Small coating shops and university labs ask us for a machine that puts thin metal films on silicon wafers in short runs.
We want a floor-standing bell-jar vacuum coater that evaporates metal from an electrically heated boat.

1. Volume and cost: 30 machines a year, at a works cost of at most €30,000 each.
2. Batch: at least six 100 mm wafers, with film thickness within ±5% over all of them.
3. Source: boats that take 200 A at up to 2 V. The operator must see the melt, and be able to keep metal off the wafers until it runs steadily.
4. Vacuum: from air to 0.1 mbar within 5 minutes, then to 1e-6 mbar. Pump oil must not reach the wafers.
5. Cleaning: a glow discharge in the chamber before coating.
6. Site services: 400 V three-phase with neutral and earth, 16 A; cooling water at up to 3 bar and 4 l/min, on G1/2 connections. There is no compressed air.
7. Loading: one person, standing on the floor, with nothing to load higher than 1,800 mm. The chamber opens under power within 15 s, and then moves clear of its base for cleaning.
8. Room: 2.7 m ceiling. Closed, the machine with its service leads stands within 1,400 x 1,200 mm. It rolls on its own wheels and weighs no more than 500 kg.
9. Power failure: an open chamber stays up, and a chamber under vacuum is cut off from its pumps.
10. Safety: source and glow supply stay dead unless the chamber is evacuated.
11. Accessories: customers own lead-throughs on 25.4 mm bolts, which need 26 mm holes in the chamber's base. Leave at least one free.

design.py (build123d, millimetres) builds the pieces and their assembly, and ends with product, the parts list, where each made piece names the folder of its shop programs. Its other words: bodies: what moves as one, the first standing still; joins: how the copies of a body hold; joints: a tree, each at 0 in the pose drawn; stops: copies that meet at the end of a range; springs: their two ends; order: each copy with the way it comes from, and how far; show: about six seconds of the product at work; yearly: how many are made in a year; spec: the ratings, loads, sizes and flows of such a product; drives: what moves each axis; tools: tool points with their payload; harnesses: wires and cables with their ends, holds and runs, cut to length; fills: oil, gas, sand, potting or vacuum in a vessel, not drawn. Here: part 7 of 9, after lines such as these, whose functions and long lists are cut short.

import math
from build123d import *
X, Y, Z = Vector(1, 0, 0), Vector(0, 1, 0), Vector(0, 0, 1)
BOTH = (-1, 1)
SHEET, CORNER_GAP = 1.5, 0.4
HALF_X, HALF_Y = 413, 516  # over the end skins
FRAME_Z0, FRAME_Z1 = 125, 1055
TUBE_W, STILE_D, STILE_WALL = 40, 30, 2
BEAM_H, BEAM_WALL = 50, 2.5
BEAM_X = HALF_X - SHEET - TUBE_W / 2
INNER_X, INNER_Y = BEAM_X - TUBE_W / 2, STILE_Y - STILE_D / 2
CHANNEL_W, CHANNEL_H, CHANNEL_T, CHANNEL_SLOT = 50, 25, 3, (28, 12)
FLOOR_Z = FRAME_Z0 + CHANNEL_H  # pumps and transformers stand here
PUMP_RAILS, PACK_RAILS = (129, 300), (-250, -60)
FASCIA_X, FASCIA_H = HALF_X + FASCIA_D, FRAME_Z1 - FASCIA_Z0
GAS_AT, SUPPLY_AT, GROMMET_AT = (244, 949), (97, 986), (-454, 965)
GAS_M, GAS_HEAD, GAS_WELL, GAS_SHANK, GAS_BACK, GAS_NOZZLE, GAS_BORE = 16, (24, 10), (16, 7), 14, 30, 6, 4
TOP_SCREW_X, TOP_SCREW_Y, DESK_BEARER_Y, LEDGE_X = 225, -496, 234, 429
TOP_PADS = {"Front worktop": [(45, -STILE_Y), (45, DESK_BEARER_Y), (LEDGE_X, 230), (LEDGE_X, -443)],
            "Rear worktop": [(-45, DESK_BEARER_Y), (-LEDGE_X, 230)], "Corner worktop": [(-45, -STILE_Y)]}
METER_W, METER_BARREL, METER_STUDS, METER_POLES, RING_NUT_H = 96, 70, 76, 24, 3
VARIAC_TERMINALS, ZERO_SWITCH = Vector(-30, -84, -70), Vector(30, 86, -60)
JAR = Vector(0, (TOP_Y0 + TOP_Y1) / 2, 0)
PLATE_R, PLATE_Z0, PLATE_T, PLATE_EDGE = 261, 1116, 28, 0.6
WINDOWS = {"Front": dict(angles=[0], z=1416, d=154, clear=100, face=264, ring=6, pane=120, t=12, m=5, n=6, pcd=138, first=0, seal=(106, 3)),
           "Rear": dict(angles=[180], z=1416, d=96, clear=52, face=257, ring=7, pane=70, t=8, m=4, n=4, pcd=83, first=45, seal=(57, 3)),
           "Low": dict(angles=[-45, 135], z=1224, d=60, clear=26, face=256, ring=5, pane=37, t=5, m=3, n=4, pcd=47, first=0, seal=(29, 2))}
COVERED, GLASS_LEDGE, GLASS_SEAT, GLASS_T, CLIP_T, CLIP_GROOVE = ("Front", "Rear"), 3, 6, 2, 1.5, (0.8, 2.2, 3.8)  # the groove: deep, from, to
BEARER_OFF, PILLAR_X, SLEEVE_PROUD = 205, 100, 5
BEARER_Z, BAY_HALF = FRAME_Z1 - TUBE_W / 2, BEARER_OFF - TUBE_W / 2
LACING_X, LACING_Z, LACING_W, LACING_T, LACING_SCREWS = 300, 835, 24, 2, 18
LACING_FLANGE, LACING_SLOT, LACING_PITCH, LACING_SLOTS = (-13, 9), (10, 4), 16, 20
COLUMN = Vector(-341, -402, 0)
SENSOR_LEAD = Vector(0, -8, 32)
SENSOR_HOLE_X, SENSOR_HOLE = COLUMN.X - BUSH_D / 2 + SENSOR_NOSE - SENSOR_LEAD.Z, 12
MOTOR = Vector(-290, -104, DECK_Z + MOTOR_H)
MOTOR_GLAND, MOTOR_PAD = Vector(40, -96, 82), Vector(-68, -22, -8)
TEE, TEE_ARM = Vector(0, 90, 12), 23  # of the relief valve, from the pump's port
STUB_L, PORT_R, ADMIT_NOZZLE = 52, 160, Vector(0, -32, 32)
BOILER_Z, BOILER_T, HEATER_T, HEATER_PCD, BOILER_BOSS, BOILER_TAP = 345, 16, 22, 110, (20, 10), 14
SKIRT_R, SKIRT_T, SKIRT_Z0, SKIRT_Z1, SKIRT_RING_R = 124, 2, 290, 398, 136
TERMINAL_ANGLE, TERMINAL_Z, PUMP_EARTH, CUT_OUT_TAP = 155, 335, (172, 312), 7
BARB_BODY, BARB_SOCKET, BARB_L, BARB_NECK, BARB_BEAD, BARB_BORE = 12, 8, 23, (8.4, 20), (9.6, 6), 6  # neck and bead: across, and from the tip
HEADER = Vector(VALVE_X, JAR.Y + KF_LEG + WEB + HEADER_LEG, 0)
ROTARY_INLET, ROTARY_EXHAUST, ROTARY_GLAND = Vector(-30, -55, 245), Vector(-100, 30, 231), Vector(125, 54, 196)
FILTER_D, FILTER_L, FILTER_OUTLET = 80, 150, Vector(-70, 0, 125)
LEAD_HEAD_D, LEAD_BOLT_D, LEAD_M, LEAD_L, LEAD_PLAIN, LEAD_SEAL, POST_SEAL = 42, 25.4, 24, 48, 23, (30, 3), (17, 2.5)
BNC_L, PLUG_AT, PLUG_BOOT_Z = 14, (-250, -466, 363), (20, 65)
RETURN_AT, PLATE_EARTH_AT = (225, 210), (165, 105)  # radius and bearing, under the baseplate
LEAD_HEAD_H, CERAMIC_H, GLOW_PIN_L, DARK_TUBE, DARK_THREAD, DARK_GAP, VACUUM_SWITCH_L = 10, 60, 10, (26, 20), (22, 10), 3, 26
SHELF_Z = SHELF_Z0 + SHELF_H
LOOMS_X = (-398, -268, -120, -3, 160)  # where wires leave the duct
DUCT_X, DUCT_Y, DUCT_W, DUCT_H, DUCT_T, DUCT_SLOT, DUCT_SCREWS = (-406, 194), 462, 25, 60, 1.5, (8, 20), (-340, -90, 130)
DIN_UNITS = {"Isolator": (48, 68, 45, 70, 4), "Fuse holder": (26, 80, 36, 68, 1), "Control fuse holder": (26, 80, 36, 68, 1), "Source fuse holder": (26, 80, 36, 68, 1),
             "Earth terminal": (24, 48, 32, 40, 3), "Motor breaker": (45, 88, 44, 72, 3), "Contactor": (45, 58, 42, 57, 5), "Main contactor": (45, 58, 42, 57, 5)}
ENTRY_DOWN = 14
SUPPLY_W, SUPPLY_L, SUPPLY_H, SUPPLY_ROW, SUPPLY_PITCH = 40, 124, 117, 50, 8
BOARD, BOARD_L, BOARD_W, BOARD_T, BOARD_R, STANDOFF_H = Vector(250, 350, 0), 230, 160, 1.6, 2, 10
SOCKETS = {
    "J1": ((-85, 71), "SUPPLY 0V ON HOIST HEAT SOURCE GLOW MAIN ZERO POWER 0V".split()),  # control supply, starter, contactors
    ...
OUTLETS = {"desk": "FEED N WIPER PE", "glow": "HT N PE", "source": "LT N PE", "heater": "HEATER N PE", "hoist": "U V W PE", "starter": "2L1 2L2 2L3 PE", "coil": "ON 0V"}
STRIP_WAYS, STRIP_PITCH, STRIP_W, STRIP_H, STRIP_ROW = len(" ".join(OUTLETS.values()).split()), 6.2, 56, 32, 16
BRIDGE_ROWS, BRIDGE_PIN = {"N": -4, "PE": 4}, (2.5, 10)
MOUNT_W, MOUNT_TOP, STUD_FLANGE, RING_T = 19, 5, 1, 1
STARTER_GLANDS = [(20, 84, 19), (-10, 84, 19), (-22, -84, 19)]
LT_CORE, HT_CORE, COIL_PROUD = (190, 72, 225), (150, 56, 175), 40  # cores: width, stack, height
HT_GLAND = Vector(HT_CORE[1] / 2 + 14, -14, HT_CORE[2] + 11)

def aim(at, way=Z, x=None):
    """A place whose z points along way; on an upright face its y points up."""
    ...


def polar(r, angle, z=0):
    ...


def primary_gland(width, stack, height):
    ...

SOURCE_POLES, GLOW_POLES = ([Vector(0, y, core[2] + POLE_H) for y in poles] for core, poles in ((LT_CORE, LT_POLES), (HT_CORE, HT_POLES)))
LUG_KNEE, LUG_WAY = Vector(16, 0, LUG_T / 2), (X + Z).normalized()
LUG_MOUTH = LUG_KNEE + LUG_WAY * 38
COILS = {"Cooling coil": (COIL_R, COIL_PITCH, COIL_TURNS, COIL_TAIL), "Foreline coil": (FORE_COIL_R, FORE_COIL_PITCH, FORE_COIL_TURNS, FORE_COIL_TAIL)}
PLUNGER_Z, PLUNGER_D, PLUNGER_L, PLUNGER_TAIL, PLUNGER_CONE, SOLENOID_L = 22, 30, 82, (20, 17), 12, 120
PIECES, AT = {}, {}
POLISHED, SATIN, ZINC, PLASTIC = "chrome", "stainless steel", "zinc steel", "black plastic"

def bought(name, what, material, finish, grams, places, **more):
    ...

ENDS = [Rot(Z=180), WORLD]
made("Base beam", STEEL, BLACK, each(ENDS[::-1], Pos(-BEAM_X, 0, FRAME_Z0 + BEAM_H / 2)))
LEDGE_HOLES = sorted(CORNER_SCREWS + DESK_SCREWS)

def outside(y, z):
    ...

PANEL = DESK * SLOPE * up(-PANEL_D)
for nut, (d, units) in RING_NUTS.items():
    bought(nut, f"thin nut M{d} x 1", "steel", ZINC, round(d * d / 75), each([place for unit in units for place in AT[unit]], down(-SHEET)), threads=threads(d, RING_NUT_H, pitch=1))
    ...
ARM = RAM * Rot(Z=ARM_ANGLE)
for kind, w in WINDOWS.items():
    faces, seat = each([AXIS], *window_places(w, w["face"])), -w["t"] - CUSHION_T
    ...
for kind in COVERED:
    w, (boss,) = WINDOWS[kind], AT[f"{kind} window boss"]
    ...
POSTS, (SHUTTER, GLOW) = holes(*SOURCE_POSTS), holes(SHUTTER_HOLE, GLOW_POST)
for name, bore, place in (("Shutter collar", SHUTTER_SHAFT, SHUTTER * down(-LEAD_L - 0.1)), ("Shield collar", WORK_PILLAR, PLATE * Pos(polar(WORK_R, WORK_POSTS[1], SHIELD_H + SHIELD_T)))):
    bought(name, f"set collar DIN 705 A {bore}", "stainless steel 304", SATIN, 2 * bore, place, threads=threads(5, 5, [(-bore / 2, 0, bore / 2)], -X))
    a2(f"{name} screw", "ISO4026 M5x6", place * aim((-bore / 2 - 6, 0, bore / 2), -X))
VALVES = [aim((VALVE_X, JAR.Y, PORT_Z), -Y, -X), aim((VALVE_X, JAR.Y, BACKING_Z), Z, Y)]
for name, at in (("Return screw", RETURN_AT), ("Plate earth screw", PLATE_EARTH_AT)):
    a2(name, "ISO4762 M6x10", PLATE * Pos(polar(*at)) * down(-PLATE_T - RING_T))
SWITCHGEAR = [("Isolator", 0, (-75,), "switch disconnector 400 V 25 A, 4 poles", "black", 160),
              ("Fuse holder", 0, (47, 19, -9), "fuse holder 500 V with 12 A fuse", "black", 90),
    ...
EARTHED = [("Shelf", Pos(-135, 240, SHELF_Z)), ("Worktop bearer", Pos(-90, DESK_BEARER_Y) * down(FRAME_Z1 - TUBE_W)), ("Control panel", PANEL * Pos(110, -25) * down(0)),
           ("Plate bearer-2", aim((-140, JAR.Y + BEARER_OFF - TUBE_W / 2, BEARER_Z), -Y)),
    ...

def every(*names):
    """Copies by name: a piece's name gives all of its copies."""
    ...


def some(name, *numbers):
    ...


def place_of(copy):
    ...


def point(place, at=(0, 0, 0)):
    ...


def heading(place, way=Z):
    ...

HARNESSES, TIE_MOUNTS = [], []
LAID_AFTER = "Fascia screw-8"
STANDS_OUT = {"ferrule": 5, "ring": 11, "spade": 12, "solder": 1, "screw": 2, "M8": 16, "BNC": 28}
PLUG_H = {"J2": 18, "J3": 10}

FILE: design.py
class Harness:
    """Ends, holds, runs and wires. Nets are given as words, one for each pin; a dash is a free pin."""

    def __init__(self, name, after=LAID_AFTER):
        self.ends, self.holds, self.runs, self.wires, self.cables, self.spots, self.nets, self.ways = {}, {}, [], [], [], {}, {}, {}
        HARNESSES.append({"name": name, "after": after, "ends": self.ends, "holds": self.holds, "runs": self.runs, "wires": self.wires, "cables": self.cables})

    def end(self, copy, by, at, out=Z, nets="", pitch=None, **more):
        """Where a hose or lead leaves a copy, in the coordinates of its piece; pitch is the step from pin to pin."""
        name, place, nets = f"{copy} {chr(97 + sum(e.get('on') == copy for e in self.ends.values()))}", place_of(copy), nets.split()
        if pitch:
            pins = {str(k + 1): Vector(at) + pitch * (k - (len(nets) - 1) / 2) for k, net in enumerate(nets) if net != "-"}
            at, more = sum(pins.values(), Vector()) / len(pins), {"pins": {k: point(place, p) for k, p in pins.items()}, **more}
        self.ends[name], self.nets[name] = {"on": copy, "by": by, "at": point(place, at), "out": list(heading(place, out)), **more}, nets
        self.spots[name] = Vector(point(place, Vector(at) + out * STANDS_OUT.get(by.split()[0], 0) * ("drawn" not in more))), Vector(more.get("exit", heading(place, out)))
        return name

    def loose(self, name, by, at, out, nets, **more):
        """An end that is on no piece."""
        self.ends[name], self.nets[name] = {"by": by, "at": list(at), "out": list(out), "row": list(Z), **more}, nets.split()
        self.spots[name] = Vector(at) + out * 30 * ("mates" in more), out
        return name

    def plug(self, ref):
        (u, v), self.nets[ref] = SOCKETS[ref]
        self.ends[ref] = {"board": "Relay board-1", "ref": ref}
        self.spots[ref] = Vector(point(AT["Relay board"][0], (u, v, BOARD_T + PLUG_H.get(ref, 19)))), Z
        return ref

    def terminals(self, copy, side, nets):
        """Ferrules in the rear (1) or front (-1) terminals of a unit on a rail."""
        width, length, shoulder, height, ways = DIN_UNITS[copy.rpartition("-")[0]]
        return self.end(copy, "ferrule", (0, side * length / 2, shoulder - ENTRY_DOWN), Y * side, nets, X * width / ways)

    def outlet(self, load, side=-1, free=()):
        """A load's ways on the terminal strip: the shelf's wires come to the rear row, its cable to the front row. The nets in free get no wire."""
        before = sum(len(nets.split()) for nets in list(OUTLETS.values())[:list(OUTLETS).index(load)])
        middle = (before + (len(OUTLETS[load].split()) - STRIP_WAYS) / 2) * STRIP_PITCH
        return self.end("Terminal strip-1", "ferrule", (middle, side * STRIP_ROW, STRIP_H), Z, " ".join("-" if net in free else net for net in OUTLETS[load].split()), X * STRIP_PITCH)

    def earth(self, stud, out):
        return self.end(f"Earth stud-{stud}", "ring M6", Z * STUD_FLANGE, out, "PE", row=list(heading(AT["Earth stud"][stud - 1])))

    def hold(self, at, along, **by):
        """Without further words, a loose breakout."""
        name = f"h{len(self.holds) + 1}"
        self.holds[name], self.spots[name] = {**by, "at": list(at), "along": list(along)}, (Vector(at), Vector(along).normalized())
        return name

    def tie(self, copy, at, way, along, d):
        """Ties a bundle of diameter d to a mount that is stuck on a face; way points out of the face."""
        TIE_MOUNTS.append((copy, aim(at, way, along)))
        return self.hold(Vector(at) + way * (MOUNT_TOP + d / 2), along, tie=f"Tie mount-{len(TIE_MOUNTS)}")

    def lace(self, bar, land, face, d):
        """Ties an upright bundle to the rear (-1) or front (1) face of a lacing bar, between two slots; the lands count from its middle along y."""
        x = point(AT["Lacing bar"][bar - 1], X * (LACING_FLANGE[0] + LACING_T / 2))[0] + face * (LACING_T + d) / 2
        return self.hold((x, JAR.Y + land * LACING_PITCH, LACING_Z), Z, tie=f"Lacing bar-{bar}")

    def later(self, step, *names):
        """These ends are plugged, and these holds closed, after another step."""
        for name in names:
            (self.ends if name in self.ends else self.holds)[name]["after"] = step

    def length(self, a, points, b):
        """Of a smooth line from one end or hold through the points to the next."""
        line = [self.spots[a][0], *map(Vector, points), self.spots[b][0]]
        chords = [q - p for p, q in zip(line, line[1:])]
        first, last = (self.spots[n][1] * (s if n in self.ends else math.copysign(1, self.spots[n][1].dot(c))) for n, c, s in ((a, chords[0], 1), (b, chords[-1], -1)))
        ways = [first, *((p.normalized() + q.normalized()).normalized() for p, q in zip(chords, chords[1:])), last]

        def handle(way, chord):
            return way * chord.length / (1.5 + 1.5 * max(way.dot(chord.normalized()), -0.2))
        return round(sum(Edge.make_bezier(p, p + handle(u, c), p + c - handle(v, c), p + c).length for p, c, u, v in zip(line, chords, ways, ways[1:])) * 1.01)

    def run(self, *way, cut=None, **more):
        """way: ends, holds and points in turn."""
        stops = [k for k, w in enumerate(way) if isinstance(w, str)]
        via = [w for i, k in zip(stops, stops[1:]) for w in (cut or self.length(way[i], way[i + 1:k], way[k]), *map(list, way[i + 1:k]), way[k])]
        self.runs.append({"via": [way[0], *via], **more})

    def comb(self, start, head, *ends):
        """A laced loom along y, in line with the tie at its head, which each unit's wires leave in turn."""
        for end in ends[:-1]:
            way = Y * math.copysign(1, self.spots[ends[-1]][0].Y - self.spots[start][0].Y)
            fork = self.spots[head][0] + Y * (self.spots[end][0] - self.spots[head][0]).Y - way * 18
            if (fork - self.spots[start][0]).dot(way) > 15:
                fork = self.hold(fork, way)
                self.run(start, fork, cover="ties", dressed=True)
                start = fork
            self.run(start, *self.ways.get(end, ()), end)
        self.run(start, *self.ways.get(ends[-1], ()), ends[-1])

    def wire(self, net, start, end, size):
        """One wire between two ends; link passes over the second one's pin."""
        first, last = (self.nets[e].index(net) for e in (start, end))
        self.wires.append([net, f"{start}.{first + 1}", f"{end}.{last + 1}", *size])
        self.nets[end][last] = "-"

    def link(self, ends=None, light=("AWG22 pink", 0.7), sizes=None):
        """Single wires from pin to pin of each net, in the order of the ends; light is the wire and current of the 24 V nets."""
        last = {}
        for end in ends or self.ends:
            for k, net in enumerate(self.nets[end], 1):
                if net in last and net != "-" and not last[net].startswith(end):
                    self.wires.append([net, last[net], f"{end}.{k}", *(sizes or MAINS).get(net, light)])
                last[net] = f"{end}.{k}"

    def cable(self, kind, start, end, amps, colours="brown blue black white grey"):
        """Its cores are the nets of end, which start has on pins side by side."""
        nets = self.nets[end]
        first = next(k for k in range(len(self.nets[start])) if self.nets[start][k:k + len(nets)] == nets)
        cores = [[net, str(first + k), str(k), *(("green-yellow", 0) if net == "PE" else (colour, amps))] for k, (net, colour) in enumerate(zip(nets, colours.split()), 1)]
        self.cables.append({"kind": f"{len(nets)}x{kind} cable", "from": start, "to": end, "cores": cores})


def hose(name, kind, d, start, end, *way):
    """start and end: copy, mouth and way out; way: points, and lists of a way to tie it with what that takes."""
    h = Harness(name)
    a, b = (h.end(copy, "fitting", *mouth) for copy, *mouth in (start, end))
    h.run(a, *[w[0](h, *w[1:], d) if isinstance(w, list) else w for w in way], b)
    h.cables.append({"kind": kind, "d": d, "from": a, "to": b})


def lay_hoses():
    # Water, 3 l/min at 3 bar at most: inlet, baffle, coil from the top down, foreline, flow switch, outlet. Two loops let the service panel come off.
    # The hoses on the pump are of EPDM, which bears its stored heat if the water fails
    hose("Water in", "pink PVC hose 12x8", 12, ("Hose tail-1", Z * 26), ("Hose barb-1", Z * BARB_L),
         [Harness.lace, 1, 7, -1], (-326, -14, 730), (-326, -45, 642), (-326, -110, 611), (-326, -175, 645), (-326, -200, 740),
         [Harness.lace, 1, -4, -1], (-270, -255, 925), (-165, -380, 870), (-55, -400, 825))
    hose("Water link", "grey EPDM hose 12x8", 12, ("Hose barb-2", Z * BARB_L), ("Hose barb-4", Z * BARB_L), (-40, 118, 812), (-130, 108, 785), (-170, 35, 750))
    hose("Foreline water", "grey EPDM hose 12x8", 12, ("Hose barb-3", Z * BARB_L), ("Hose barb-5", Z * BARB_L))
    hose("Water out", "grey EPDM hose 12x8", 12, ("Hose barb-6", Z * BARB_L), ("Flow switch-1", Z * 70),
         (205, -262, 585), (280, -268, 735), [Harness.lace, 2, -8, -1], (262, -290, 918), (110, -362, 915), (-25, -372, 940),
         [Harness.tie, "Plate bearer-1", (-170, JAR.Y - BEARER_OFF, UNDER_BEARER), -Z, X], (-270, -285, 955),
         [Harness.lace, 1, -6, 1], (-315, -220, 700), (-315, -160, 560), (-315, -70, 495), (-315, 15, 560), (-315, 28, 700), [Harness.lace, 1, 9, 1], (-316, 5, 897))
    # Oil, ISO VG 15: tank, gear pump, tee; from there to the cylinder, and past the relief seat back to the tank. It is drawn at 1.8 m/s
    tube = "white nylon hose 8x6"
    hose("Oil suction", "white PU hose 13x10", 13, ("Suction fitting-1", Z * 18), ("Suction fitting-2", Z * 18), (-181, -13, 292))
    hose("Oil pressure", tube, 8, ("Relief valve-1", TEE - X * TEE_ARM, -X), ("Lowering valve-1", (25, 0, 18), X),
         (-360, 50, 395), (-370, 40, 335), (-368, -30, 315), [Harness.tie, "Hoist motor-1", MOTOR + MOTOR_PAD, -X, Y], (-380, -260, 280), (-400, -325, 230))
    hose("Oil relief", tube, 8, ("Relief valve-1", TEE + X * TEE_ARM, X), ("Return fitting-1", Z * 18), (-346, -76, 365), (-344, -65, 300), (-320, -20, 255))
    hose("Oil leak-off", tube, 8, ("Leak fitting-1", (0, -22, 25), -Y), ("Return fitting-2", Z * 18),
         (-378, -335, 715), (-380, -325, 605), (-380, -288, 505), (-380, -228, 440), (-376, -153, 388), (-367, -75, 338))
    hose("Process gas", "white PU hose 8x5", 8, ("Gas inlet-1", -Z * GAS_BACK, -Z), ("Admit valve-2", ADMIT_NOZZLE, -Y), (-310, 205, 945), (-200, 110, 920), (-45, 68, 905))
    # The rotary pump's exhaust passes a mist filter, and leaves by the open back for the site's extract
    h, mouth = Harness("Exhaust"), Vector(point(AT["Mist filter"][0], FILTER_OUTLET))
    start, end = h.end("Mist filter-1", "fitting", FILTER_OUTLET, -X), h.loose("extract", "open", (-FASCIA_X, mouth.Y, mouth.Z - 10), X, "")
    h.run(start, end)
    h.cables.append({"kind": "black NBR hose 25x19", "d": 25, "from": start, "to": end})


# Supply: 400 V three-phase with neutral and earth, 16 A at the wall, by the conduit to the isolator, and on to fuses 1 to 3 (12 A) and 4 (2 A).
#   400 V 1.6 A   rotary pump, by its starter, whose 24 V coil hangs on ON                    harnesses Starter and Rotary pump
#   400 V 0.8 A   hoist motor, by the motor breaker and contactor 1                           Floor
#   230 V 8.7 A   pump heater on L1, by contactor 2                                           Floor
#   230 V 8.7 A   variable transformer on L2, by the main contactor, and the ammeter behind it      Desk mains
#                 its brush feeds a 10 A fuse, then the source transformer by contactor 3, or the glow transformer by contactor 4      Floor
#   2 V 200 A     source transformer to two current posts, the second earthed: the boat's loop of 7 milliohms takes 200 A at 210 of the knob's 300 degrees;
#                 one lug moves to another pole for baskets (10 V 200 A) or filaments (30 V 65 A)      Source
#   3 kV 0.1 A    glow transformer to its lead-through, in an earthed screen all the way, and back from the baseplate      Glow
#   24 V 10 A     control supply on L3, to the relay board, and from that the contactors' coils      Shelf
#                 3 A at most for good, behind a slow 4 A fuse, and 5 A more for 0.2 s while one line valve pulls in
#                 key, stop, start and hoist buttons, selector, toggles, lamps, trip points, meters      Desk
#                 line valves, air valve, shutter motor, door and vacuum switches, both thermal cut-outs      Front
#                 valve actuator, gas valve, lowering valve, flow switch, top sensor, three gauges      Rear
#   Earth         shelf, frame, base, both ends, service panel, desk, baseplate, control panel, pump skirt, motors and transformers
# The stop button drops ON, and with it every contactor and solenoid; the high-vacuum valve runs shut, on its own capacitors if the mains has gone.
# To shut down, the heater's toggle is put off, and the pump is backed for 30 minutes before the stop.
# The door switch and the vacuum switch lie in series with the coils of the main contactor and of contactors 3 and 4, whatever the gauges say: two breaks before each transformer.
# Their start button acts only through the variable transformer's zero contact and the mirror contacts of all three, and changing between source and glow drops them.
# Either line valve opens only some seconds after the other has shut, and the high-vacuum valve only with the backing valve.
# The cold-cathode gauge is fed only while the high-vacuum valve is called open, and the glow only while it is not.
PHASES = {"1": "red", "2": "yellow", "3": "blue"}
MAINS = {**{f"{stage}L{n}": (f"2.5 mm2 600 V {colour}", 3 if n == "3" else 11.1) for stage in ("", "1", "2") for n, colour in PHASES.items()},
         **{net: (f"1.5 mm2 600 V {colour}", amps) for (n, colour), motor in zip(PHASES.items(), "UVW") for net, amps in ((f"3L{n}", 0.8), (motor, 0.8), (motor + "2", 1.6))},
         **dict.fromkeys(("HEATER", "FEED", "BRUSH", "WIPER", "VARIED", "LT"), ("2.5 mm2 600 V orange", 8.7)), "HT": ("1.5 mm2 600 V orange", 1.3), "4L3": ("1.5 mm2 600 V orange", 1.2),
         **dict.fromkeys(("BOAT1", "BOAT2"), ("70 mm2 silicone black", 200)), "N": ("2.5 mm2 600 V black", 8.7), "PE": ("2.5 mm2 600 V green-yellow", 0)}
HOT_WIRES = {**dict.fromkeys(("HEATER", "N"), ("1.5 mm2 silicone brown", 8.7)), "PE": ("1.5 mm2 silicone green-yellow", 0)}
UNDER_BEAM, UNDER_BEARER, SKIN_Y, PANEL_UP = FRAME_Z1 - BEAM_H, FRAME_Z1 - TUBE_W, HALF_Y - SHEET, heading(PANEL)
CONDUIT_COIL = [(-520, 140, 960), (-505, 240, 830), (-500, 205, 710), (-500, 130, 700), (-500, 55, 770), (-512, 50, 885), (-535, 115, 920),
                (-550, 205, 855), (-548, 248, 745), (-540, 165, 673), (-532, 55, 730), (-530, 17, 850), (-542, 80, 950),
                (-562, 180, 918), (-572, 243, 790), (-568, 180, 692), (-558, 55, 728), (-555, 0, 850), (-560, 55, 965)]

def wire_supply():
    h = Harness("Supply")
    site = h.loose("site", "open", (-608, 196, 996), polar(1, -65), "L1 L2 L3 N PE", pitch=5)
    gland, tail = h.hold(point(outside(*SUPPLY_AT), Z * 11), -X, by="Conduit gland-1"), h.hold((-578, 127, 993), (-0.3, 0.95, 0.1))
    fork = h.hold((LOOMS_X[1] + 8, 235, 835), (0.2, 0.4, -0.9))
    h.run(site, tail)
    h.run(gland, *CONDUIT_COIL, tail, cut=2185, cover="grey conduit 15", dressed=True)
    h.run(gland, (-375, 110, 975), (-320, 170, 900), fork, cover="ties")
    h.run(fork, h.terminals("Isolator-1", -1, "N L3 L2 L1"))
    h.run(fork, h.terminals("Earth terminal-1", 1, "PE - -"))
    h.link()
    for name, pins, stud, out, way in (("Shelf earth", "- PE -", 1, Y, [(-128, 275, 748)]), ("Frame earth", "PE - -", 2, -X, [(-135, 240, 800), (-125, 234, 960)])):
        h = Harness(name)
        h.run(h.terminals("Earth terminal-1", -1, pins), *way, h.earth(stud, out))
        h.link()
    for name, stud, outs, way in (("Service panel earth", 5, (Y, Y), [(-425, 315, 965)]), ("Right end earth", 7, (-Y, -Y), [(-330, 452, 985)]),
                                  ("Left end earth", 9, (-Y, -Y), [(330, -452, 985)]), ("Desk earth", 11, (-X, X), [(-110, 278, 1062)]),
                                  ("Base earth", 13, (Y, Y), [(330, 452, 195)])):
        h = Harness(name, f"Earth nut-{stud}")
        h.run(h.earth(stud, outs[0]), *way, h.earth(stud + 1, outs[1]))
        h.link()

def wire_shelf():
    h, z = Harness("Shelf", "Board screw-1"), SHELF_Z + 14
    isolator = h.terminals("Isolator-1", 1, "N 1L3 1L2 1L1")
    fed = [h.terminals(f"Fuse holder-{n}", 1, f"1L{n}") for n in PHASES] + [h.terminals("Control fuse holder-1", 1, "1L3")]
    fused = [h.terminals(f"Fuse holder-{n}", -1, f"2L{n}") for n in PHASES] + [h.terminals("Control fuse holder-1", -1, "4L3")]
    breaker, brush = ([h.terminals(unit, side, nets) for side, nets in zip((1, -1), sides)] for unit, *sides in (
        ("Motor breaker-1", "2L1 2L2 2L3", "3L1 3L2 3L3"), ("Source fuse holder-1", "WIPER", "VARIED")))
    supply = [h.end("Control supply-1", "ferrule", (0, side * SUPPLY_ROW, SUPPLY_H), Z, nets, X * SUPPLY_PITCH) for side, nets in ((1, "N 4L3"), (-1, "SUPPLY 0V"))]
    for side, end in zip((1, -1), supply):
        h.ways[end] = [point(AT["Control supply"][0], (u, side * (SUPPLY_ROW + v), SUPPLY_H + w)) for u, v, w in ((2, 26, -70), (0, 30, 5), (0, 15, 24))]
    board = h.plug("J1")
    # Three poles, then the mirror contact, which is shut only while the poles are open
    poles = [("3L1 3L2 3L3 -", "U V W -", "HOIST"), ("2L1 - - -", "HEATER - - -", "HEAT"),
             ("VARIED - - BOTH_OFF", "LT - - HT_OFF", "SOURCE"), ("VARIED - - ZERO", "HT - - HT_OFF", "GLOW")]
    main = [h.terminals("Main contactor-1", side, nets) for side, nets in ((1, "2L2 - - POWER MAIN"), (-1, "FEED - - BOTH_OFF 0V"))]
    lines = [h.terminals(f"Contactor-{k}", 1, f"{line} {coil}") for k, (line, load, coil) in enumerate(poles, 1)]
    loads = [h.terminals(f"Contactor-{k}", -1, f"{load} 0V") for k, (line, load, coil) in enumerate(poles, 1)]
    # Each push-in entry takes one wire: neutral and earth come to one way each, and the bridges carry them to the others.
    # Only the screw clamps of the switchgear, which are made for two wires of a size, loop a phase on
    bridged = {"heater": ("PE",), "source": ("PE",), "starter": ()}
    earth, strip = h.terminals("Earth terminal-1", -1, "- - PE"), {load: h.outlet(load, 1, bridged.get(load, BRIDGE_ROWS)) for load in reversed(OUTLETS)}
    h.ways[earth] = [(LOOMS_X[2] - 9, 259, z + 3)]
    h.wire("N", isolator, strip["heater"], MAINS["N"])
    h.wire("N", supply[0], strip["source"], ("1.5 mm2 600 V black", 1.2))
    h.nets[isolator][0] = "-"
    ducts = [h.hold((x + 25, DUCT_Y, z), X) for x in LOOMS_X[1:4]]
    heads = [h.tie("Shelf-1", (x, DUCT_Y - 28, SHELF_Z), Z, Y, d) for x, d in zip(LOOMS_X, (4, 10, 13, 13))]
    h.run(heads[0], (LOOMS_X[0] + 25, DUCT_Y, z), ducts[0], dressed=True)
    h.run(*ducts, **{"in": "Wiring duct-1"})
    h.run(ducts[-1], (LOOMS_X[4] - 25, DUCT_Y, z + 15), (LOOMS_X[4], DUCT_Y - 18, z + 32), board, dressed=True)
    for duct, head in zip(ducts, heads[1:]):
        h.run(duct, head)
    h.comb(isolator, heads[0], *fed[::-1], heads[0])
    for head, ends in zip(heads[1:], ([*fused, breaker[0], supply[0], brush[0], main[0]], [breaker[1], supply[1], brush[1], main[1], earth, *lines], [*loads, *strip.values()])):
        h.comb(head, head, *sorted(ends, key=lambda end: -h.spots[end][0].Y))
    h.link(light=("0.75 mm2 600 V violet", 0.5))


def wire_floor():
    """Down the end skin, and across the slotted channels."""
    h, x = Harness("Floor"), 100
    fork = h.hold((88, 410, 878), (0, 1, 0.5))
    skin = [h.tie("End skin-2", (x, SKIN_Y, z), -Y, Z, 18) for z in (810, 665, 520, 375)]
    floor = [h.tie(f"Slotted channel-{k}", (x, y, FLOOR_Z), Z, Y, 16) for k, y in zip((5, 4, 3), (*PUMP_RAILS[::-1], PACK_RAILS[1]))]
    rear = [h.tie("Slotted channel-2", (u, PACK_RAILS[0], FLOOR_Z), Z, X, 13) for u in (40, -60)]
    h.run(fork, (97, 475, 880), *skin, (x, 450, 190), *floor, cover="sleeve")
    h.run(floor[2], (x - 12, -190, 160), *rear)
    for load, kind, amps, end, way in (
            ("glow", "1.5", 1.3, ("Glow transformer-1", "lead", primary_gland(*HT_CORE), Y), [skin[2], (170, 420, 370)]),
            ("source", "1.5", 8.7, ("Source transformer-1", "lead", primary_gland(*LT_CORE), Y), [floor[2], (170, -160, 200), (205, -200, 330)]),
            ("hoist", "1.5", 0.8, ("Hoist motor-1", "lead", MOTOR_GLAND + X * 15, X), [rear[1], (-130, -235, 220), (-175, -205, 340)])):
        start, end = h.outlet(load), h.end(*end, OUTLETS[load])
        h.run(start, fork)
        h.run(*way, end)
        h.cable(kind, start, end, amps, *["brown black grey -"] * (load == "hoist"))
    # The heater's three wires rise in front of the hoist motor; the earth parts from them for the pump's skirt
    start, split = h.outlet("heater"), h.hold((-152, -150, 384), Y)
    block_end = h.end("Heater terminal-1", "screw", (0, 17, 8), Y, "HEATER N", X * 20)
    skirt = h.end("Pump earth stud-1", "ring M4", Z * STUD_FLANGE, Y, "PE", row=list(polar(1, PUMP_EARTH[0])))
    side = [h.tie("Slotted channel-2", (x, PACK_RAILS[0], FLOOR_Z), Z, Y, 7), *(h.tie("Slotted channel-1", (u, COLUMN.Y, FLOOR_Z), Z, X, 7) for u in (40, -110))]
    h.run(start, fork, cover="brown sleeve")
    h.run(floor[2], *side, (-165, -385, 190), (-165, -332, 269), (-152, -238, 367), split, (-135, -95, 388), block_end, cover="brown sleeve")
    h.run(split, (-140, -120, 362), skirt)
    h.link([start, block_end, skirt], sizes=HOT_WIRES)


def wire_rotary_pump():
    h = Harness("Starter")
    skin = [h.tie("End skin-2", (x, SKIN_Y, z), -Y, along, 11) for x, z, along in ((30, 800, Z), (10, 660, (1, 0, 2)), (-100, 610, X), (-215, 590, (2, 0, 1)))]
    fork = h.hold((52, 445, 850), (-0.4, 1, 0.3))
    h.run(fork, *skin)
    for load, kind, amps, colours, gland in zip(("starter", "coil"), ("1.5", "0.5"), (1.6, 0.2), ("brown black grey -", "brown blue"), STARTER_GLANDS):
        start, end = h.outlet(load), h.end("Starter base-1", "lead", gland, Y, OUTLETS[load])
        h.run(start, fork)
        h.run(skin[-1], end)
        h.cable(kind, start, end, amps, colours)
    h = Harness("Rotary pump")
    start, end = h.end("Starter base-1", "lead", STARTER_GLANDS[2], -Y, "U2 V2 W2 PE"), h.end("Rotary pump-1", "lead", ROTARY_GLAND, Y, "U2 V2 W2 PE")
    rail = [h.tie("Slotted channel-5", (x, PUMP_RAILS[1] + CHANNEL_W / 2, FRAME_Z0 + MOUNT_W / 2), Y, X, 8) for x in (-260, -120)]
    h.run(start, (-335, 440, 240), (-335, 375, 165), rail[0], cover="ties")
    h.run(*rail, (-25, 335, 230), (-10, 315, 340), end, cover="sleeve")
    h.link()


def wire_desk():
    def under(u, v, depth=0):
        return point(PANEL, (u, v, -depth))

    def mount(u, v, d):
        return h.tie("Control panel-1", under(u, v), -PANEL_UP, heading(PANEL, X), d)

    # Both looms are soldered and screwed to the panel on the bench. Each hangs in a loop that lets the panel be lifted 200 out of the desk
    h = Harness("Desk", "Button nut-1")
    switches, meters = [h.plug("J2")], [h.plug("J3")]
    skin = [h.tie("End skin-2", (x, SKIN_Y, z), -Y, along, 9) for x, z, along in ((235, 850, Z), (170, 940, (-1, 0, 0.6)))]
    spine = [mount(u, v, d) for u, v, d in ((116, 12, 9), (22, 12, 8), (-100, 8, 7), (-172, -8, 5), (-245, -12, 5))]
    front = [mount(u, 96, 5) for u in (200, 320)]
    for plug in switches + meters:
        h.run(plug, skin[0])
    fork = h.hold(under(150, 24, 75), PANEL_UP)
    h.run(*skin, (60, 485, 965), (5, 440, 985), (50, 400, 975), (125, 410, 1000), fork, cover="grey sleeve")
    h.run(fork, spine[0])
    h.run(*spine, cover="ties")
    h.run(fork, under(148, 55, 35), under(160, 92, 22), *front, cover="ties")
    h.later("@control panel", *switches, *meters, *skin)
    # Unit, depth of its tags, their nets, and the tie that they are reached from
    for ends, units in ((switches, [("Lamp-3", 25, "POWER 0V", front[1]), ("Toggle-1", 22, "S_SOURCE POWER S_GLOW", front[1]), ("Lamp-2", 25, "VAC 0V", front[1]),
                                    ("Selector switch-1", 75, "ON S_VENT S_ROUGH S_FINE", spine[0]), ("Toggle-2", 22, "ON S_SHUTTER", spine[1]), ("Toggle-3", 22, "ON GAS", spine[1]),
                                    ("Hoist button-1", 30, "AIR UP", spine[1]), ("Hoist button-2", 30, "ON DOWN", spine[1]), ("Start button-2", 30, "SAFE ASKED", spine[4]),
                                    ("Stop button-1", 30, "KEYED ARMED", spine[4]), ("Start button-1", 30, "ARMED RUN", spine[4]), ("Lamp-1", 25, "ON 0V", spine[4]),
                                    ("Toggle-4", 22, "ON S_HEAT", spine[4]), ("Key switch-1", 45, "+24V KEYED", spine[4])]),
                        (meters, [("Fine gauge meter-1", 53, "NEEDLE_FINE 0V", spine[1]), ("Gauge control-3", 25, "REF SET_FINE 0V", spine[2]),
                                  ("Gauge control-4", 25, "REF SET_BACKING 0V", spine[2]), ("Gauge control-5", 25, "REF SET_JAR 0V", spine[2]),
                                  ("Gauge control-1", 25, "M_FINE NEEDLE_FINE", spine[3]), ("Gauge control-2", 25, "M_ROUGH NEEDLE_ROUGH", spine[3]),
                                  ("Rough gauge meter-1", 53, "NEEDLE_ROUGH 0V", spine[3])])):
        for copy, depth, nets, tie in units:
            ends.append(h.end(copy, "solder", -Z * depth, -Z, nets, Y * (METER_POLES if "meter" in copy else 4)))
            h.run(tie, ends[-1])
    switches.append(h.end("Variable transformer-1", "solder", ZERO_SWITCH, X, "ASKED ZERO", Z * 8))
    h.run(front[1], under(345, 92, 32), under(322, 87, 60), switches[-1])
    h.link(switches)
    h.link(meters, ("AWG24 white", 0.01))

    h = Harness("Desk mains", "Button nut-1")
    bearer, fork = h.tie("Worktop bearer-1", (76, DESK_BEARER_Y + TUBE_W / 2, BEARER_Z - 6), Y, Z, 10), h.hold(under(100, -70, 105), PANEL_UP)
    outlet = h.outlet("desk")
    h.run(outlet, bearer, (45, 285, 1072), (5, 305, 1030), (5, 322, 965), (50, 328, 935), (85, 322, 975), fork, cover="sleeve")
    h.later("@control panel", outlet, bearer)
    h.run(fork, h.end("Variable transformer-1", "screw", VARIAC_TERMINALS, -X, "FEED N BRUSH PE", Z * 8))
    h.run(fork, h.end("Ammeter-1", "screw", -Z * 53, -Z, "BRUSH WIPER", Y * METER_POLES))
    h.run(fork, h.earth(3, Y))
    h.link()


def wire_front():
    h = Harness("Front")
    board = h.plug("J4")
    beam = [h.tie("Top beam-2", (BEAM_X, y, UNDER_BEAM), -Z, Y, d) for y, d in ((170, 17), (30, 16), (-110, 15), (-250, 15))]
    bearer = [h.tie("Plate bearer-1", (x, JAR.Y - BEARER_OFF - TUBE_W / 2, BEARER_Z), -Y, X, d) for x, d in ((280, 8), (140, 5))]
    skin = [h.tie("End skin-1", (330, -SKIN_Y, z), Y, Z, d) for z, d in ((850, 11), (705, 11), (560, 8))]
    low = [h.tie("End skin-1", (x, -SKIN_Y, 480), Y, X, 8) for x in (230, 90)]
    h.run(board, (340, 270, 900), beam[0], cover="ties")
    h.run(*beam, (345, -400, 975), *skin)
    for copy, at, out, nets, amps, way in (
            ("Shutter motor-1", -Z * 46, -Z, "SHUTTER_A SHUTTER_B", 0.2, [beam[0], h.tie("Plate bearer-2", (290, JAR.Y + BEARER_OFF, UNDER_BEARER), -Z, X, 5), (250, 48, 1000), (205, 36, 988), (155, 24, 975)]),
            ("Valve solenoid-1", Z * SOLENOID_L, Z, "ROUGH 0V", 0.35, [beam[3], (370, -290, 990), (315, -280, 985), (270, -305, 988), (228, -312, 990)]),
            ("Valve solenoid-2", Z * SOLENOID_L, Z, "BACK 0V", 0.35, [beam[1], (330, -60, 960), (240, -112, 948)]),
            ("Admit valve-1", Z * 80, Z, "AIR 0V", 0.2, [beam[3], (350, -355, 1000), *bearer, (50, -420, 1005)]),
            ("Door switch-1", (-22, 14, 0), -X, "VAC SHUT", 0.3, [skin[1]]),
            ("Vacuum switch-1", -Z * (LEAD_L + VACUUM_SWITCH_L), -Z, "SHUT SAFE", 0.3, [bearer[0], (205, -372, 1015), (160, -335, 995), (135, -275, 1015)]),
            ("Thermal cut-out-1", Z * 16, Z, "WATER WALL", 0.2, [skin[2], *low]),
            ("Boiler cut-out-1", (0, 11, 60), Y, "WALL COOL", 0.2, [low[1], (15, -440, 380)])):
        end = h.end(copy, "lead", at, out, nets)
        h.run(*way, end)
        h.cable("0.5 silicone" if "cut-out" in copy else "0.5", board, end, amps)


def wire_rear():
    h = Harness("Rear")
    board, gauges = h.plug("J5"), h.plug("J6")
    across = [h.tie("Worktop bearer-1", (x, DESK_BEARER_Y - TUBE_W / 2, BEARER_Z), -Y, X, d) for x, d in ((130, 16), (-5, 15), (-140, 15), (-275, 15))]
    along = [h.tie("Plate bearer-2", (-345, JAR.Y + BEARER_OFF, UNDER_BEARER), -Z, Y, 14),
             *(h.tie("Top beam-1", (-INNER_X, y, BEARER_Z), X, Y, 10) for y in (-70, -215))]
    down = [h.tie("Plate bearer-1", (-260, JAR.Y - BEARER_OFF, UNDER_BEARER), -Z, Y, 5), *(h.tie("End skin-1", (-260, -SKIN_Y, z), Y, Z, 5) for z in range(880, 290, -145)),
            h.tie("Slotted channel-1", (-260, COLUMN.Y, FLOOR_Z), Z, Y, 5)]
    for plug, x in ((board, 200), (gauges, 235)):
        h.run(plug, (x, 245, 945), across[0], cover="ties")
    h.run(*across, *along)
    for copy, at, out, nets, kind, amps, way in (
            ("Admit valve-2", Z * 80, Z, "GAS 0V", "0.5", 0.2, [across[0]]),
            ("Valve actuator-1", (-40, -45, 60), -X, "OPEN +24V 0V CLOSED ON", "0.5", 0.9, [along[0], (-280, -10, 965)]),
            ("Flow switch-1", (0, 15, 42), Z, "S_HEAT WATER", "0.5", 0.2, [across[-1], (-340, 110, 960), (-345, 30, 930)]),
            ("Lowering valve-1", (0, 15, 62), Y, "DOWN 0V", "0.5", 0.5, [along[2], (-310, -275, 1025), *down, (-290, -320, 225), (-320, -308, 245)])):
        end = h.end(copy, "lead", at, out, nets)
        h.run(*way, end)
        h.cable(kind, board, end, amps)
    for copy, length, nets, side, way in (("Rough gauge-1", 75, "+24V P_JAR 0V", polar(1, 120), [along[1], (-300, -150, 1015)]),
                                          ("Fine gauge-1", 105, "FINE_OK P_FINE 0V", polar(1, 60), [across[2], (-205, 140, 1000)]),
                                          ("Rough gauge-2", 75, "+24V P_BACKING 0V", Z, [gauges, (285, 215, 855), (328, 60, 915), h.lace(2, 6, 1, 5)])):
        end = h.end(copy, "M8 3", Z * length, Z, nets, exit=list(side), keyed="by the reach of its branch")
        h.run(*way, end)
        h.cable("0.25 screened", gauges, end, 0.1, "brown black blue")
    lead, joint, nets = Harness("Top sensor"), (-355, -300, 990), "ON TOP 0V"
    h.run(along[1], (-350, -190, 1000), h.loose("socket", "M8 3", joint, Y, nets, mates="Top sensor.plug"))
    h.cable("0.25", board, "socket", 0.05, "brown black blue")
    sensor = lead.end("Top sensor-1", "lead", SENSOR_LEAD, -Y, nets)
    lead.run(lead.loose("plug", "M8 3", joint, -Y, nets, mates="Rear.socket", fitted_in_place=True), (-385, -368, 968), (SENSOR_HOLE_X, COLUMN.Y, UNDER_BEAM - 5), sensor)
    lead.cable("0.25", "plug", sensor, 0.05, "brown black blue")


def wire_chamber():
    h = Harness("Source")
    upper, lower = h.lace(2, -1, -1, 23), h.hold((325, -290, 560), (0, 0.4, 1))
    h.run(upper, lower, cover="ties")
    for k, j in enumerate(BOTH, 1):
        post, pole = (h.end(lug, "ring M12", LUG_MOUTH, LUG_WAY, f"BOAT{k}", drawn=lug, on=on)
                      for lug, on in zip(some("Cable lug", k, k + 2), (f"Current post-{k}", "Source transformer-1")))
        h.run(post, (280, JAR.Y + j * 28, 1000), upper)
        h.run(lower, pole)
    h.link()

    h = Harness("Glow")
    beam = [h.tie("Base beam-2", (INNER_X, y, FRAME_Z0 + BEAM_H - MOUNT_W / 2 - 4), -X, Y, 8) for y in (130, 10, -110, -220, -340)]
    skin = [h.tie("End skin-1", (x, -SKIN_Y, 260), Y, X, 8) for x in (240, 100, -40)]
    bearer = h.tie("Plate bearer-1", (-150, JAR.Y - BEARER_OFF + TUBE_W / 2, UNDER_BEARER + 13), Y, Z, 8)
    coil = h.tie("Glow transformer coil-1", point(AT["Glow transformer"][0], (HT_CORE[1] / 2 + COIL_PROUD, 0, 120)), X, Z, 8)
    h.run(coil, (325, 205, 185), *beam, (330, -450, 215), *skin)
    fork = h.hold((-135, -290, 870), Z)
    h.run(skin[-1], (-100, -470, 275), (-105, -420, 320), (-105, -380, 420), (-105, -336, 577), (-110, -298, 700), fork, cover="ties")
    start, end = h.end("Glow transformer-1", "lead", HT_GLAND, X), h.end("Glow lead-through-1", "BNC", -Z * (LEAD_L + BNC_L), -Z, keyed="SHV, which mates with no BNC")
    h.run(start, coil)
    h.run(fork, end)
    h.cables.append({"kind": "red 5 kV coax", "d": 5, "from": start, "to": end, "amps": 0.1})
    start, end = h.end("Glow transformer-1", "ring M6", GLOW_POLES[0], X, "RETURN", row=list(Z)), h.end("Baseplate-1", "ring M6", polar(*RETURN_AT, -PLATE_T), polar(1, -70), "RETURN", row=list(-Z))
    h.run(start, coil)
    h.run(fork, bearer, (-175, -292, 1095), end)
    h.link([start, end], ("1.5 mm2 silicone red", 0.1))
    h = Harness("Plate earth", "Pillar bolt-1")
    h.run(h.earth(4, X), (-95, 38, 1075), h.end("Baseplate-1", "ring M6", polar(*PLATE_EARTH_AT, -PLATE_T), -X, "PE", row=list(-Z)))
    h.link()

    # The thickness monitor stands apart; until its lead is led out by the grommet, the plug hangs behind the cylinder
    h = Harness("Monitor")
    head, plug = h.end("Crystal monitor-1", "BNC", -Z * (LEAD_L + BNC_L), -Z), h.end("Monitor plug-1", "BNC", Z * PLUG_BOOT_Z[1], drawn="Monitor plug boot-1")
    h.run(head, (-205, -130, 985), h.tie("Plate bearer-1", (-225, JAR.Y - BEARER_OFF, UNDER_BEARER), -Z, Y, 5), (-235, -440, 900), (-245, -490, 600), plug)
    h.cables.append({"kind": "coax", "d": 5, "from": head, "to": plug})

    h = Harness("Heater", "Heater spacer-1")  # before the cover goes on; the sleeves are ceramic beads
    for j, net in zip(BOTH, ("HEATER", "N")):
        tag = h.end("Pump heater-1", "screw", polar(80, TERMINAL_ANGLE + j * 10, -HEATER_T - 7), polar(1, TERMINAL_ANGLE), net)
        way = [JAR + polar(SKIRT_R - inside, TERMINAL_ANGLE + j * aside, SKIRT_Z0 - under) for inside, aside, under in ((17, 8, 0), (3, 5, 12))]
        h.run(tag, *way, h.end("Heater terminal-1", "screw", (j * 10, -17, 8), -Y, net), cover="white sleeve")
        h.wires.append([net, *(f"{end}.1" for end in list(h.ends)[-2:]), "1.5 mm2 nickel-clad mica glass 450 C white", 8.7])


for lay in (lay_hoses, wire_supply, wire_shelf, wire_floor, wire_chamber, wire_rotary_pump, wire_front, wire_rear, wire_desk):
    lay()
bought("Tie mount", "adhesive cable tie mount 19 x 19", "PA6", PLASTIC, 1, [place for copy, place in TIE_MOUNTS])


# ================================================================ Joins
def join(how, many, few):
    """Joins the copies of many, in even runs, to the copies of few."""
    many, few = (every(*([c] if isinstance(c, str) else c)) for c in (many, few))
    return [[c, few[k * len(few) // len(many)], how] for k, c in enumerate(many)]


# Outside the vacuum, threads that turn or shake go in with medium threadlocker: pivot, hanger, coupling, power pack, rubber mounts, castors and lock cam
BEAMS = ["Base beam", "Top beam"]
JOINS = [
    # Frames and arm: MIG fillets; skins plug-welded
    *join("weld", "Beam end plate", BEAMS), *join("weld", "Gusset", BEAMS), *join("weld", "Gusset", "Beam end plate"), *join("weld", "Panel pin", "Base beam"),
    *[j for k in (1, 2) for j in join("weld", "Slotted channel", f"Base beam-{k}") + join("weld", ["Plate bearer", "Worktop bearer"], f"Top beam-{k}")],
    *join("weld", ["Top beam-1", "Plate bearer-1"], "Hoist plate"), *join("weld", "Stile boss", "End stile"),
    *[j for piece in ("End sill", "End head", "End skin") for j in join("weld", "End stile", piece)],
    *join("weld", "Stile sleeve", "End stile"), *join("weld", "Sill sleeve", "End sill"), *join("weld", "Bearer sleeve", "Plate bearer"), *join("weld", "Worktop post", ["End head-1", "Worktop bearer"] * 2),
    *join("weld", "Panel tongue", "Front panel"), *join("weld", "Desk strap", "Desk"), *join("weld", "Earth stud", [piece for piece, place in EARTHED]),
    *join("weld", ["Arm sleeve", "Arm top", "Arm floor"], "Arm wrap"), *join("weld", "Arm top", "Arm sleeve"), *join("weld", "Stay", "Stay collar"),
    *join("weld", ["Tank bulkhead", "Tank baffle", "Motor deck", "Tank foot", "Drain boss", "Dip pipe"], "Tank trough"),
    # Vacuum walls: TIG, in jigs, from inside where the torch reaches; 309L filler joins stainless steel to the pump's mild steel
    *join("weld", ["Jar flange", "Jar head", "Lifting pad", "Stay band", *(f"{kind} window boss" for kind in WINDOWS)], "Jar shell"),
    *join("weld", "Top collar", "Jar head"), *join("weld", "Lifting lug", "Lifting pad"), *join("weld", "Tilt seat", "Stay band"),
    *join("weld", ["Stack flange-2", "Port spool", "Blind boss", "Drive boss"], "Valve barrel"), *join("weld", ["Stack flange-1", *some("KF stub", 1, 2, 3, 4, 5)], "Port spool"),
    *join("weld", "Baffle tube", "Baffle ring"), *join("weld", "Shield collar", "Glow shield"), *join("weld", "Wafer ring", "Substrate holder"),
    *join("weld", ["Stack flange-3", "Boiler plate", "Skirt ring", "Drain pipe", "Cut-out pad", "Foreline pipe"], "Pump body"),
    *join("weld", ["Skirt ring", "Pump earth stud"], "Heater skirt"),
    *join("weld", ["Foreline pipe", "Riser cap", "Blind cap-1", "KF stub-10"], "Foreline riser"), *join("weld", "KF stub-6", "Riser cap"),
    *join("weld", [*some("KF stub", 7, 8, 9), *some("Blind cap", 2, 3)], "Header"), *join("weld", "Angle valve stub", "Angle valve body"),
    *join("weld", ["Blind cap-1", "Foreline baffle"], "Foreline rod"), *join("weld", "Filler pipe", "Drain pipe"), *join("weld", "Ejector nozzle", "Lower chimney"),
    *join("weld", ["Trap floor", "Trap flange", *some("KF stub", 11, 12)], "Trap body"), *join("weld", "Pipe lug", ["Header", "Trap body"]),
    *join("solder", ["Baffle orifice", "Baffle stem"], "Baffle tube"), *join("solder", ["Baffle disc", "Cold cap"], "Baffle stem"), *join("solder", "Cooling coil", "Pump body"),
    *join("solder", "Baffle orifice", "Baffle ring"), *join("solder", "Foreline coil", "Foreline riser"), *join("solder", "Hose barb", ["Baffle tube", *COILS]),
    *join("press", "Fascia nut", ["Service panel", "Front fascia"]),
    *[[nut, "Front fascia-1" if x > 0 else "Service panel-1", "press"] for nut, (x, y) in zip(every("Ledge nut"), LEDGE_HOLES)],
    *join("press", ["Shelf nut", "DIN nut", "Board standoff"], "Shelf"), *join("crimp", "Rivet nut", some("End stile", 3, 4, 3, 1) + some("Plate bearer", 1, 1, 2, 2, 2)),
    *join("press", "Sleeve bush", "Arm sleeve"), *join("press", "Arm dowel", "Hoist ram"), *join("press", "Key dowel", "Guide key"),
    *join("press", "Valve bush", ["Blind boss", "Drive boss", "Drive boss"]),
    *join("glue", "Panel buffer", "End skin"), *join("glue", "Power dial", "Control panel"), *join("glue", "Tie mount", [copy for copy, place in TIE_MOUNTS]),
    *join("glue", "Lead sleeve", "Hoist plate"), *join("glue", "Worktop pad", [section for section, pads in TOP_PADS.items() for pad in pads]),
    *[j for unit, rail, *rest in SWITCHGEAR for j in join("snap", unit, f"DIN rail-{rail + 1}")], *join("snap", "Grommet", "Service panel"),
    *join("snap", "Jar seal", "Jar flange"), *join("snap", "Duct lid", "Wiring duct"), *[j for kind in COVERED for j in join("snap", f"{kind} glass clip", f"{kind} window boss")],
    *join("press", "Hose end", ["Hose tail", "Flow switch", "Hose barb"]), *join("clamp", "Hose clip", "Hose end"), *join("clamp", "Gas hose clip", ["Gas inlet", "Admit valve-2"]),
    *join("press", "Vent filter", "Admit valve-1"), *join("press", "Stud boot", "Ammeter"), *join("press", ["Neutral bridge", "Earth bridge"], "Terminal strip"),
    # Each KF clamp grips two flanges
    *join("clamp", "KF clamp half", [*every("KF stub")[:-2], "Rotary pump", "KF stub-12", "Rotary pump", "Foreline bellows"]),
    *join("clamp", "KF clamp half", ["Angle valve stub-1", "Admit valve-2", "Fine gauge", "Rough gauge-1", "Admit valve-1", "Foreline bellows", *some("Angle valve stub", 2, 3),
                                     "KF stub-11", "Rough gauge-2", "Backing hose", "Backing hose", "Mist filter", "Angle valve stub-4"]),
    *join("rests", "Key ring", "Tilt screw-1"), *join("tie", ["Tag loop"] * 2, ["Key ring", "Key tag"]),
    *join("rests", "Substrate holder", "Work ring"), *join("rests", "Wafer", "Substrate holder"), *join("rests", "Stop tube", "Hoist piston"),
    *join("rests", "Trap charge", "Trap screen-2"), *join("tie", ["Key string"] * 2, ["Key ring", "Panel key"]),
]


# ================================================================ Order of assembly
def put(what, way=None, travel=0):
    step = {"put": every(*([what] if isinstance(what, str) else what))}
    return step if way is None else {**step, "from": list(way), "travel": travel}


def lead(what, *moves):
    """Brought in along several straight moves, given from its place outward."""
    return {**put(what), "path": [list(m) for m in moves]}


def fit(*names, travel=None, axis=Z, then=lambda p: []):
    """Each piece in turn, its copies along their own axes; a screw travels its length. then gives the rest of a copy's way from where it stands."""
    steps = []
    for name in names:
        paths = {}
        for copy in every(*([name] if isinstance(name, str) else name)):
            place, size = place_of(copy), PIECES[copy.rpartition("-")[0]].get("bought", "").rpartition("x")[2]
            moves = [heading(place, axis) * (travel or (int(size) + 2 if size.isdigit() else 25)), *then(place.position)]
            paths.setdefault(tuple(tuple(round(v, 4) for v in move) for move in moves), []).append(copy)
        steps += [lead(copies, *path) for path, copies in paths.items()]
    return steps


def outward(x=0, y=0, z=0, about=Vector()):
    """A way out for fit: away from the middle along y (toward it, if negative), then up or down, then likewise along x."""
    def moves(p):
        return [m for m in (Y * y * math.copysign(1, p.Y - about.Y), Z * z, X * x * math.copysign(1, p.X - about.X)) if m.length]
    return moves


def beside_stack(drop, *further):
    """A way out for fit: past the rims of the stack's flanges, then down."""
    return lambda p: [(p - JAR - Z * p.Z) * 0.16, -Z * drop, *further]


def group(name, *steps):
    return {"group": name, "steps": list(steps)}


def kf_clamp(*joints, shells=outward(), screws=outward()):
    halves = [h for k in joints for h in (2 * k - 1, 2 * k)]
    return fit(some("KF clamp half", *halves), travel=21, axis=Y, then=shells) + fit(some("KF screw", *halves), then=screws)


def cross_frame(name, beams, between, first):
    plates, gussets = some("Beam end plate", *range(first, first + 4)), some("Gusset", *range(2 * first - 1, 2 * first + 7))
    return group(name, put(f"{beams}-1"), put(between, X, 50), put(f"{beams}-2", X, 50), put(plates[::2], -Y, 20), put(plates[1::2], Y, 20), *fit(gussets, travel=160))


def end_frame(k, *studs):
    out, stiles = heading(ENDS[k - 1], Y), some("End stile", 2 * k - 1, 2 * k)
    return [group(f"end {k}", put(f"End sill-{k}"), put(stiles, out, 40), put(f"End head-{k}", Z, 50), put(some("Stile boss", *range(8 * k - 7, 8 * k + 1)), -out, 35),
                  put(some("Sill sleeve", 2 * k - 1, 2 * k), -out, 35), put(some("Stile sleeve", *range(4 * k - 3, 4 * k + 1)), X, 45),
                  put(f"End skin-{k}", out, 40), *fit(some("Earth stud", *studs))), put(f"@end {k}", out, 60)]


def angle_valve(k):
    def one(*names):
        return [f"{n}-{k}" for n in names]
    lift = heading(VALVES[k - 1])
    return [group(f"poppet {k}", put(one("Poppet")), put(one("Poppet seal"), -lift, 10), put(one("Valve spring"), lift, 60), put(one("Valve solenoid", "Valve plunger"), lift, 30)),
            group(f"angle valve {k}", put(one("Angle valve body")), *fit(some("Angle valve stub", 2 * k - 1, 2 * k), one("Bonnet seal")),
                  put(f"@poppet {k}", lift, 60), *fit(some("Bonnet screw", *range(4 * k - 3, 4 * k + 1))))]


def mounts_on(*pieces):
    return [mount for mount, (copy, place) in zip(every("Tie mount"), TIE_MOUNTS) if copy in every(*pieces)]


ALONG_ARM = heading(ARM, X)
ORDER = [
    # Cabinet
    *cross_frame("base", "Base beam", "Slotted channel", 1)["steps"], *fit("Panel pin", "Earth stud-13"),
    *end_frame(1, 9), *end_frame(2, 7, 14),
    group("top frame", *cross_frame("top", "Top beam", ["Plate bearer", "Worktop bearer"], 5)["steps"], put("Hoist plate", Z, 20), put("Bearer sleeve", -Z, 45),
          *fit(some("Earth stud", 2, 4, 6, 8, 10, 12))),
    put("@top frame", Z, 220), *fit("Frame screw", then=outward(100, -100)), *fit("Worktop post"),
    put("Castor rail-1", -Y, 30), put("Castor rail-2", Y, 30), *fit("Rail washer", "Rail bolt", "Rail nut"),
    *[put([f"Castor {part}-{k}" for part in ("stem", "fork", "wheel")], -Z, 30) for k in range(1, 5)], *fit("Castor nut"),
    *fit(some("Rivet nut", *range(1, 9)), travel=200, axis=-Z), *fit(some("Rivet nut", *range(9, 17)), travel=100, axis=-Z, then=outward(z=150)),
    *fit(some("Rivet nut", 17, 18), travel=100, axis=-Z),
    *fit(mounts_on("End skin"), travel=200), *fit(mounts_on("Base beam", "Top beam", "Plate bearer", "Worktop bearer"), "Lead sleeve", travel=70),
    *fit(mounts_on("Slotted channel"), travel=20, then=outward(z=220)), *fit(*some("Earth nut", 14, 13), travel=60),
    # Baseplate and its lead-throughs
    group("shutter shaft", put("Shutter shaft"), put("Shutter seal", -Z, 70), put("Shutter collar", -Z, 50), *fit("Shutter collar screw")),
    group("shutter drive", put("Shutter bracket"), put(["Shutter motor", "Shutter motor hub"], -Z, 20), *fit("Shutter motor screw"),
          put("Lead-through nut-6", heading(SHUTTER, -X), 50)),
    group("baseplate", put("Baseplate"), *fit("Lead-through seal", "Post insulator", "Earthing bush", "Post seal", travel=20), put(["Glow lead-through", "Glow insulator"], Z, 70),
          *fit("Port blank", "Vacuum switch", "Crystal monitor", "Shutter bearing", "Current post", "Post washer", "Post nut", some("Cable lug", 1, 2), "Lug nut",
               some("Lead-through nut", 1, 2, 3, 4, 5), travel=120),
          put("@shutter shaft", -Z, 200), put("@shutter drive", -Z, 80), *fit("Guide tab", "Tab screw")),
    *fit("Baseplate pillar"), put("@baseplate", Z, 120), *fit("Pillar washer", "Pillar bolt", "Plate earth screw", "Earth nut-4"),
    # High-vacuum valve, baffle, diffusion pump
    *angle_valve(1), *angle_valve(2),
    group("disc", put("Valve disc"), put("Disc seal", -Z, 20)), group("spindle", put("Valve spindle"), put("Spindle seal", -X, 70)),
    group("valve", put("Valve barrel"), *fit("Port spool", some("KF stub", 1, 2, 3, 4, 5), "Blind boss", "Drive boss", some("Stack flange", 1, 2)), *fit("Valve bush", travel=40, axis=-Z),
          put("@disc", Z, 200), put("@spindle", -X, 310), *fit("Disc screw"), put(["Valve actuator", "Valve actuator hub"], -X, 30),
          *fit("Actuator screw", then=outward(y=40, about=JAR)), *fit(some("KF seal", 1, 2, 3, 4, 5), "Rough gauge-1", "Fine gauge", "Admit valve"),
          put("@angle valve 1", X, 30), *kf_clamp(1, 2, 3, 4, 5), put("Stack seal-1", Z, 20)),
    lead("@valve", -Z * 160, X * 800), *fit("Valve screw", then=beside_stack(300)),
    group("baffle", put("Baffle ring"), put("Baffle tube", Y, 300), *fit("Baffle orifice"), *[put(piece, -Z, 60) for piece in ("Baffle stem", "Baffle disc", "Cold cap")],
          *fit(some("Hose barb", 1, 2), some("Hose end", 3, 4), some("Hose clip", 3, 4), travel=22)),
    group("foreline baffles", put("Blind cap-1"), *fit("Foreline rod", *every("Foreline baffle"), travel=90)),
    group("foreline", put("Foreline riser"), put("@foreline baffles", -Z, 170), put("Foreline pipe", -X, 30), put("Foreline coil", Z, 140), *fit("Riser cap", some("KF stub", 6, 10))),
    group("lower chimney", put("Lower chimney"), *fit("Ejector nozzle")),
    group("diffusion pump", put("Pump body"), put("Boiler plate", -Z, 40), put("Skirt ring", -Z, 90), put("Heater skirt", -Z, 90),
          *fit("Drain pipe", "Filler pipe"), put("Cooling coil", Z, 330), put("@foreline", X, 30), *fit("Cut-out pad", "Stack flange-3", some("Hose barb", 3, 4, 5, 6)),
          *fit("Pump earth stud", "Heater terminal", "Terminal screw"), *fit("Skirt nut", travel=3.5, then=outward(z=-70)), *fit("Heater stud"), put("Pump heater", -Z, 60),
          *fit(some("Hose end", 5, 7, 8), some("Hose clip", 5, 7, 8), travel=22), *fit("Heater spacer"), put("Heater cover", -Z, 20), *fit("Heater screw"), *fit("Boiler cut-out", travel=55),
          *fit(some("Drain washer", 1, 2), some("Drain plug", 1, 2), "Thermal cut-out", some("KF seal", 6, 10), "Rough gauge-2", "Foreline bellows", "KF seal-14"), *kf_clamp(6, 10),
          *fit("Tie rod", "Jet nut-1", travel=470), put("@lower chimney", Z, 470),
          *fit("Tier spacer-1", "Middle chimney", "Tier spacer-2", "Upper chimney", "Cap spacer", "Jet cap", "Jet nut-2", travel=470),
          put("Stack seal-3", Z, 20), put("@baffle", Z, 130), put("Stack seal-2", Z, 20)),
    # Roughing and backing line
    group("trap screens", put("Trap lid"), put("Trap rod", Z, 15),
          *[put(copy, Z, 120) for copy in ("Trap nut-4", "Trap screen-2", "Trap nut-3", "Trap nut-2", "Trap charge", "Trap screen-1", "Trap nut-1")]),
    group("trap", put("Trap body"), *fit(some("KF stub", 11, 12), "Trap flange"), put("Trap floor", Z, 20), put("Pipe lug-2", -Y, 20), *fit("KF seal-12")),
    group("header", put("Header"), put("Pipe lug-1", Y, 20), *fit(some("KF stub", 7, 8, 9), some("Blind cap", 2, 3), some("KF seal", 7, 8, 9)),
          put("@trap", Y, 20), put("@angle valve 2", -Y, 20), *kf_clamp(8, 9)),
    lead("@header", Y * 20, -Z * 60, X * 300), *kf_clamp(7, shells=lambda p: [X * 80, -Z * 70], screws=outward(20, -20, about=HEADER)),
    lead("Pipe bracket", -Z * 20, X * 300),
    *fit(*(some(f"Pipe bracket {part}", 1, 2) for part in ("washer", "screw")), then=outward(300, z=-150)),
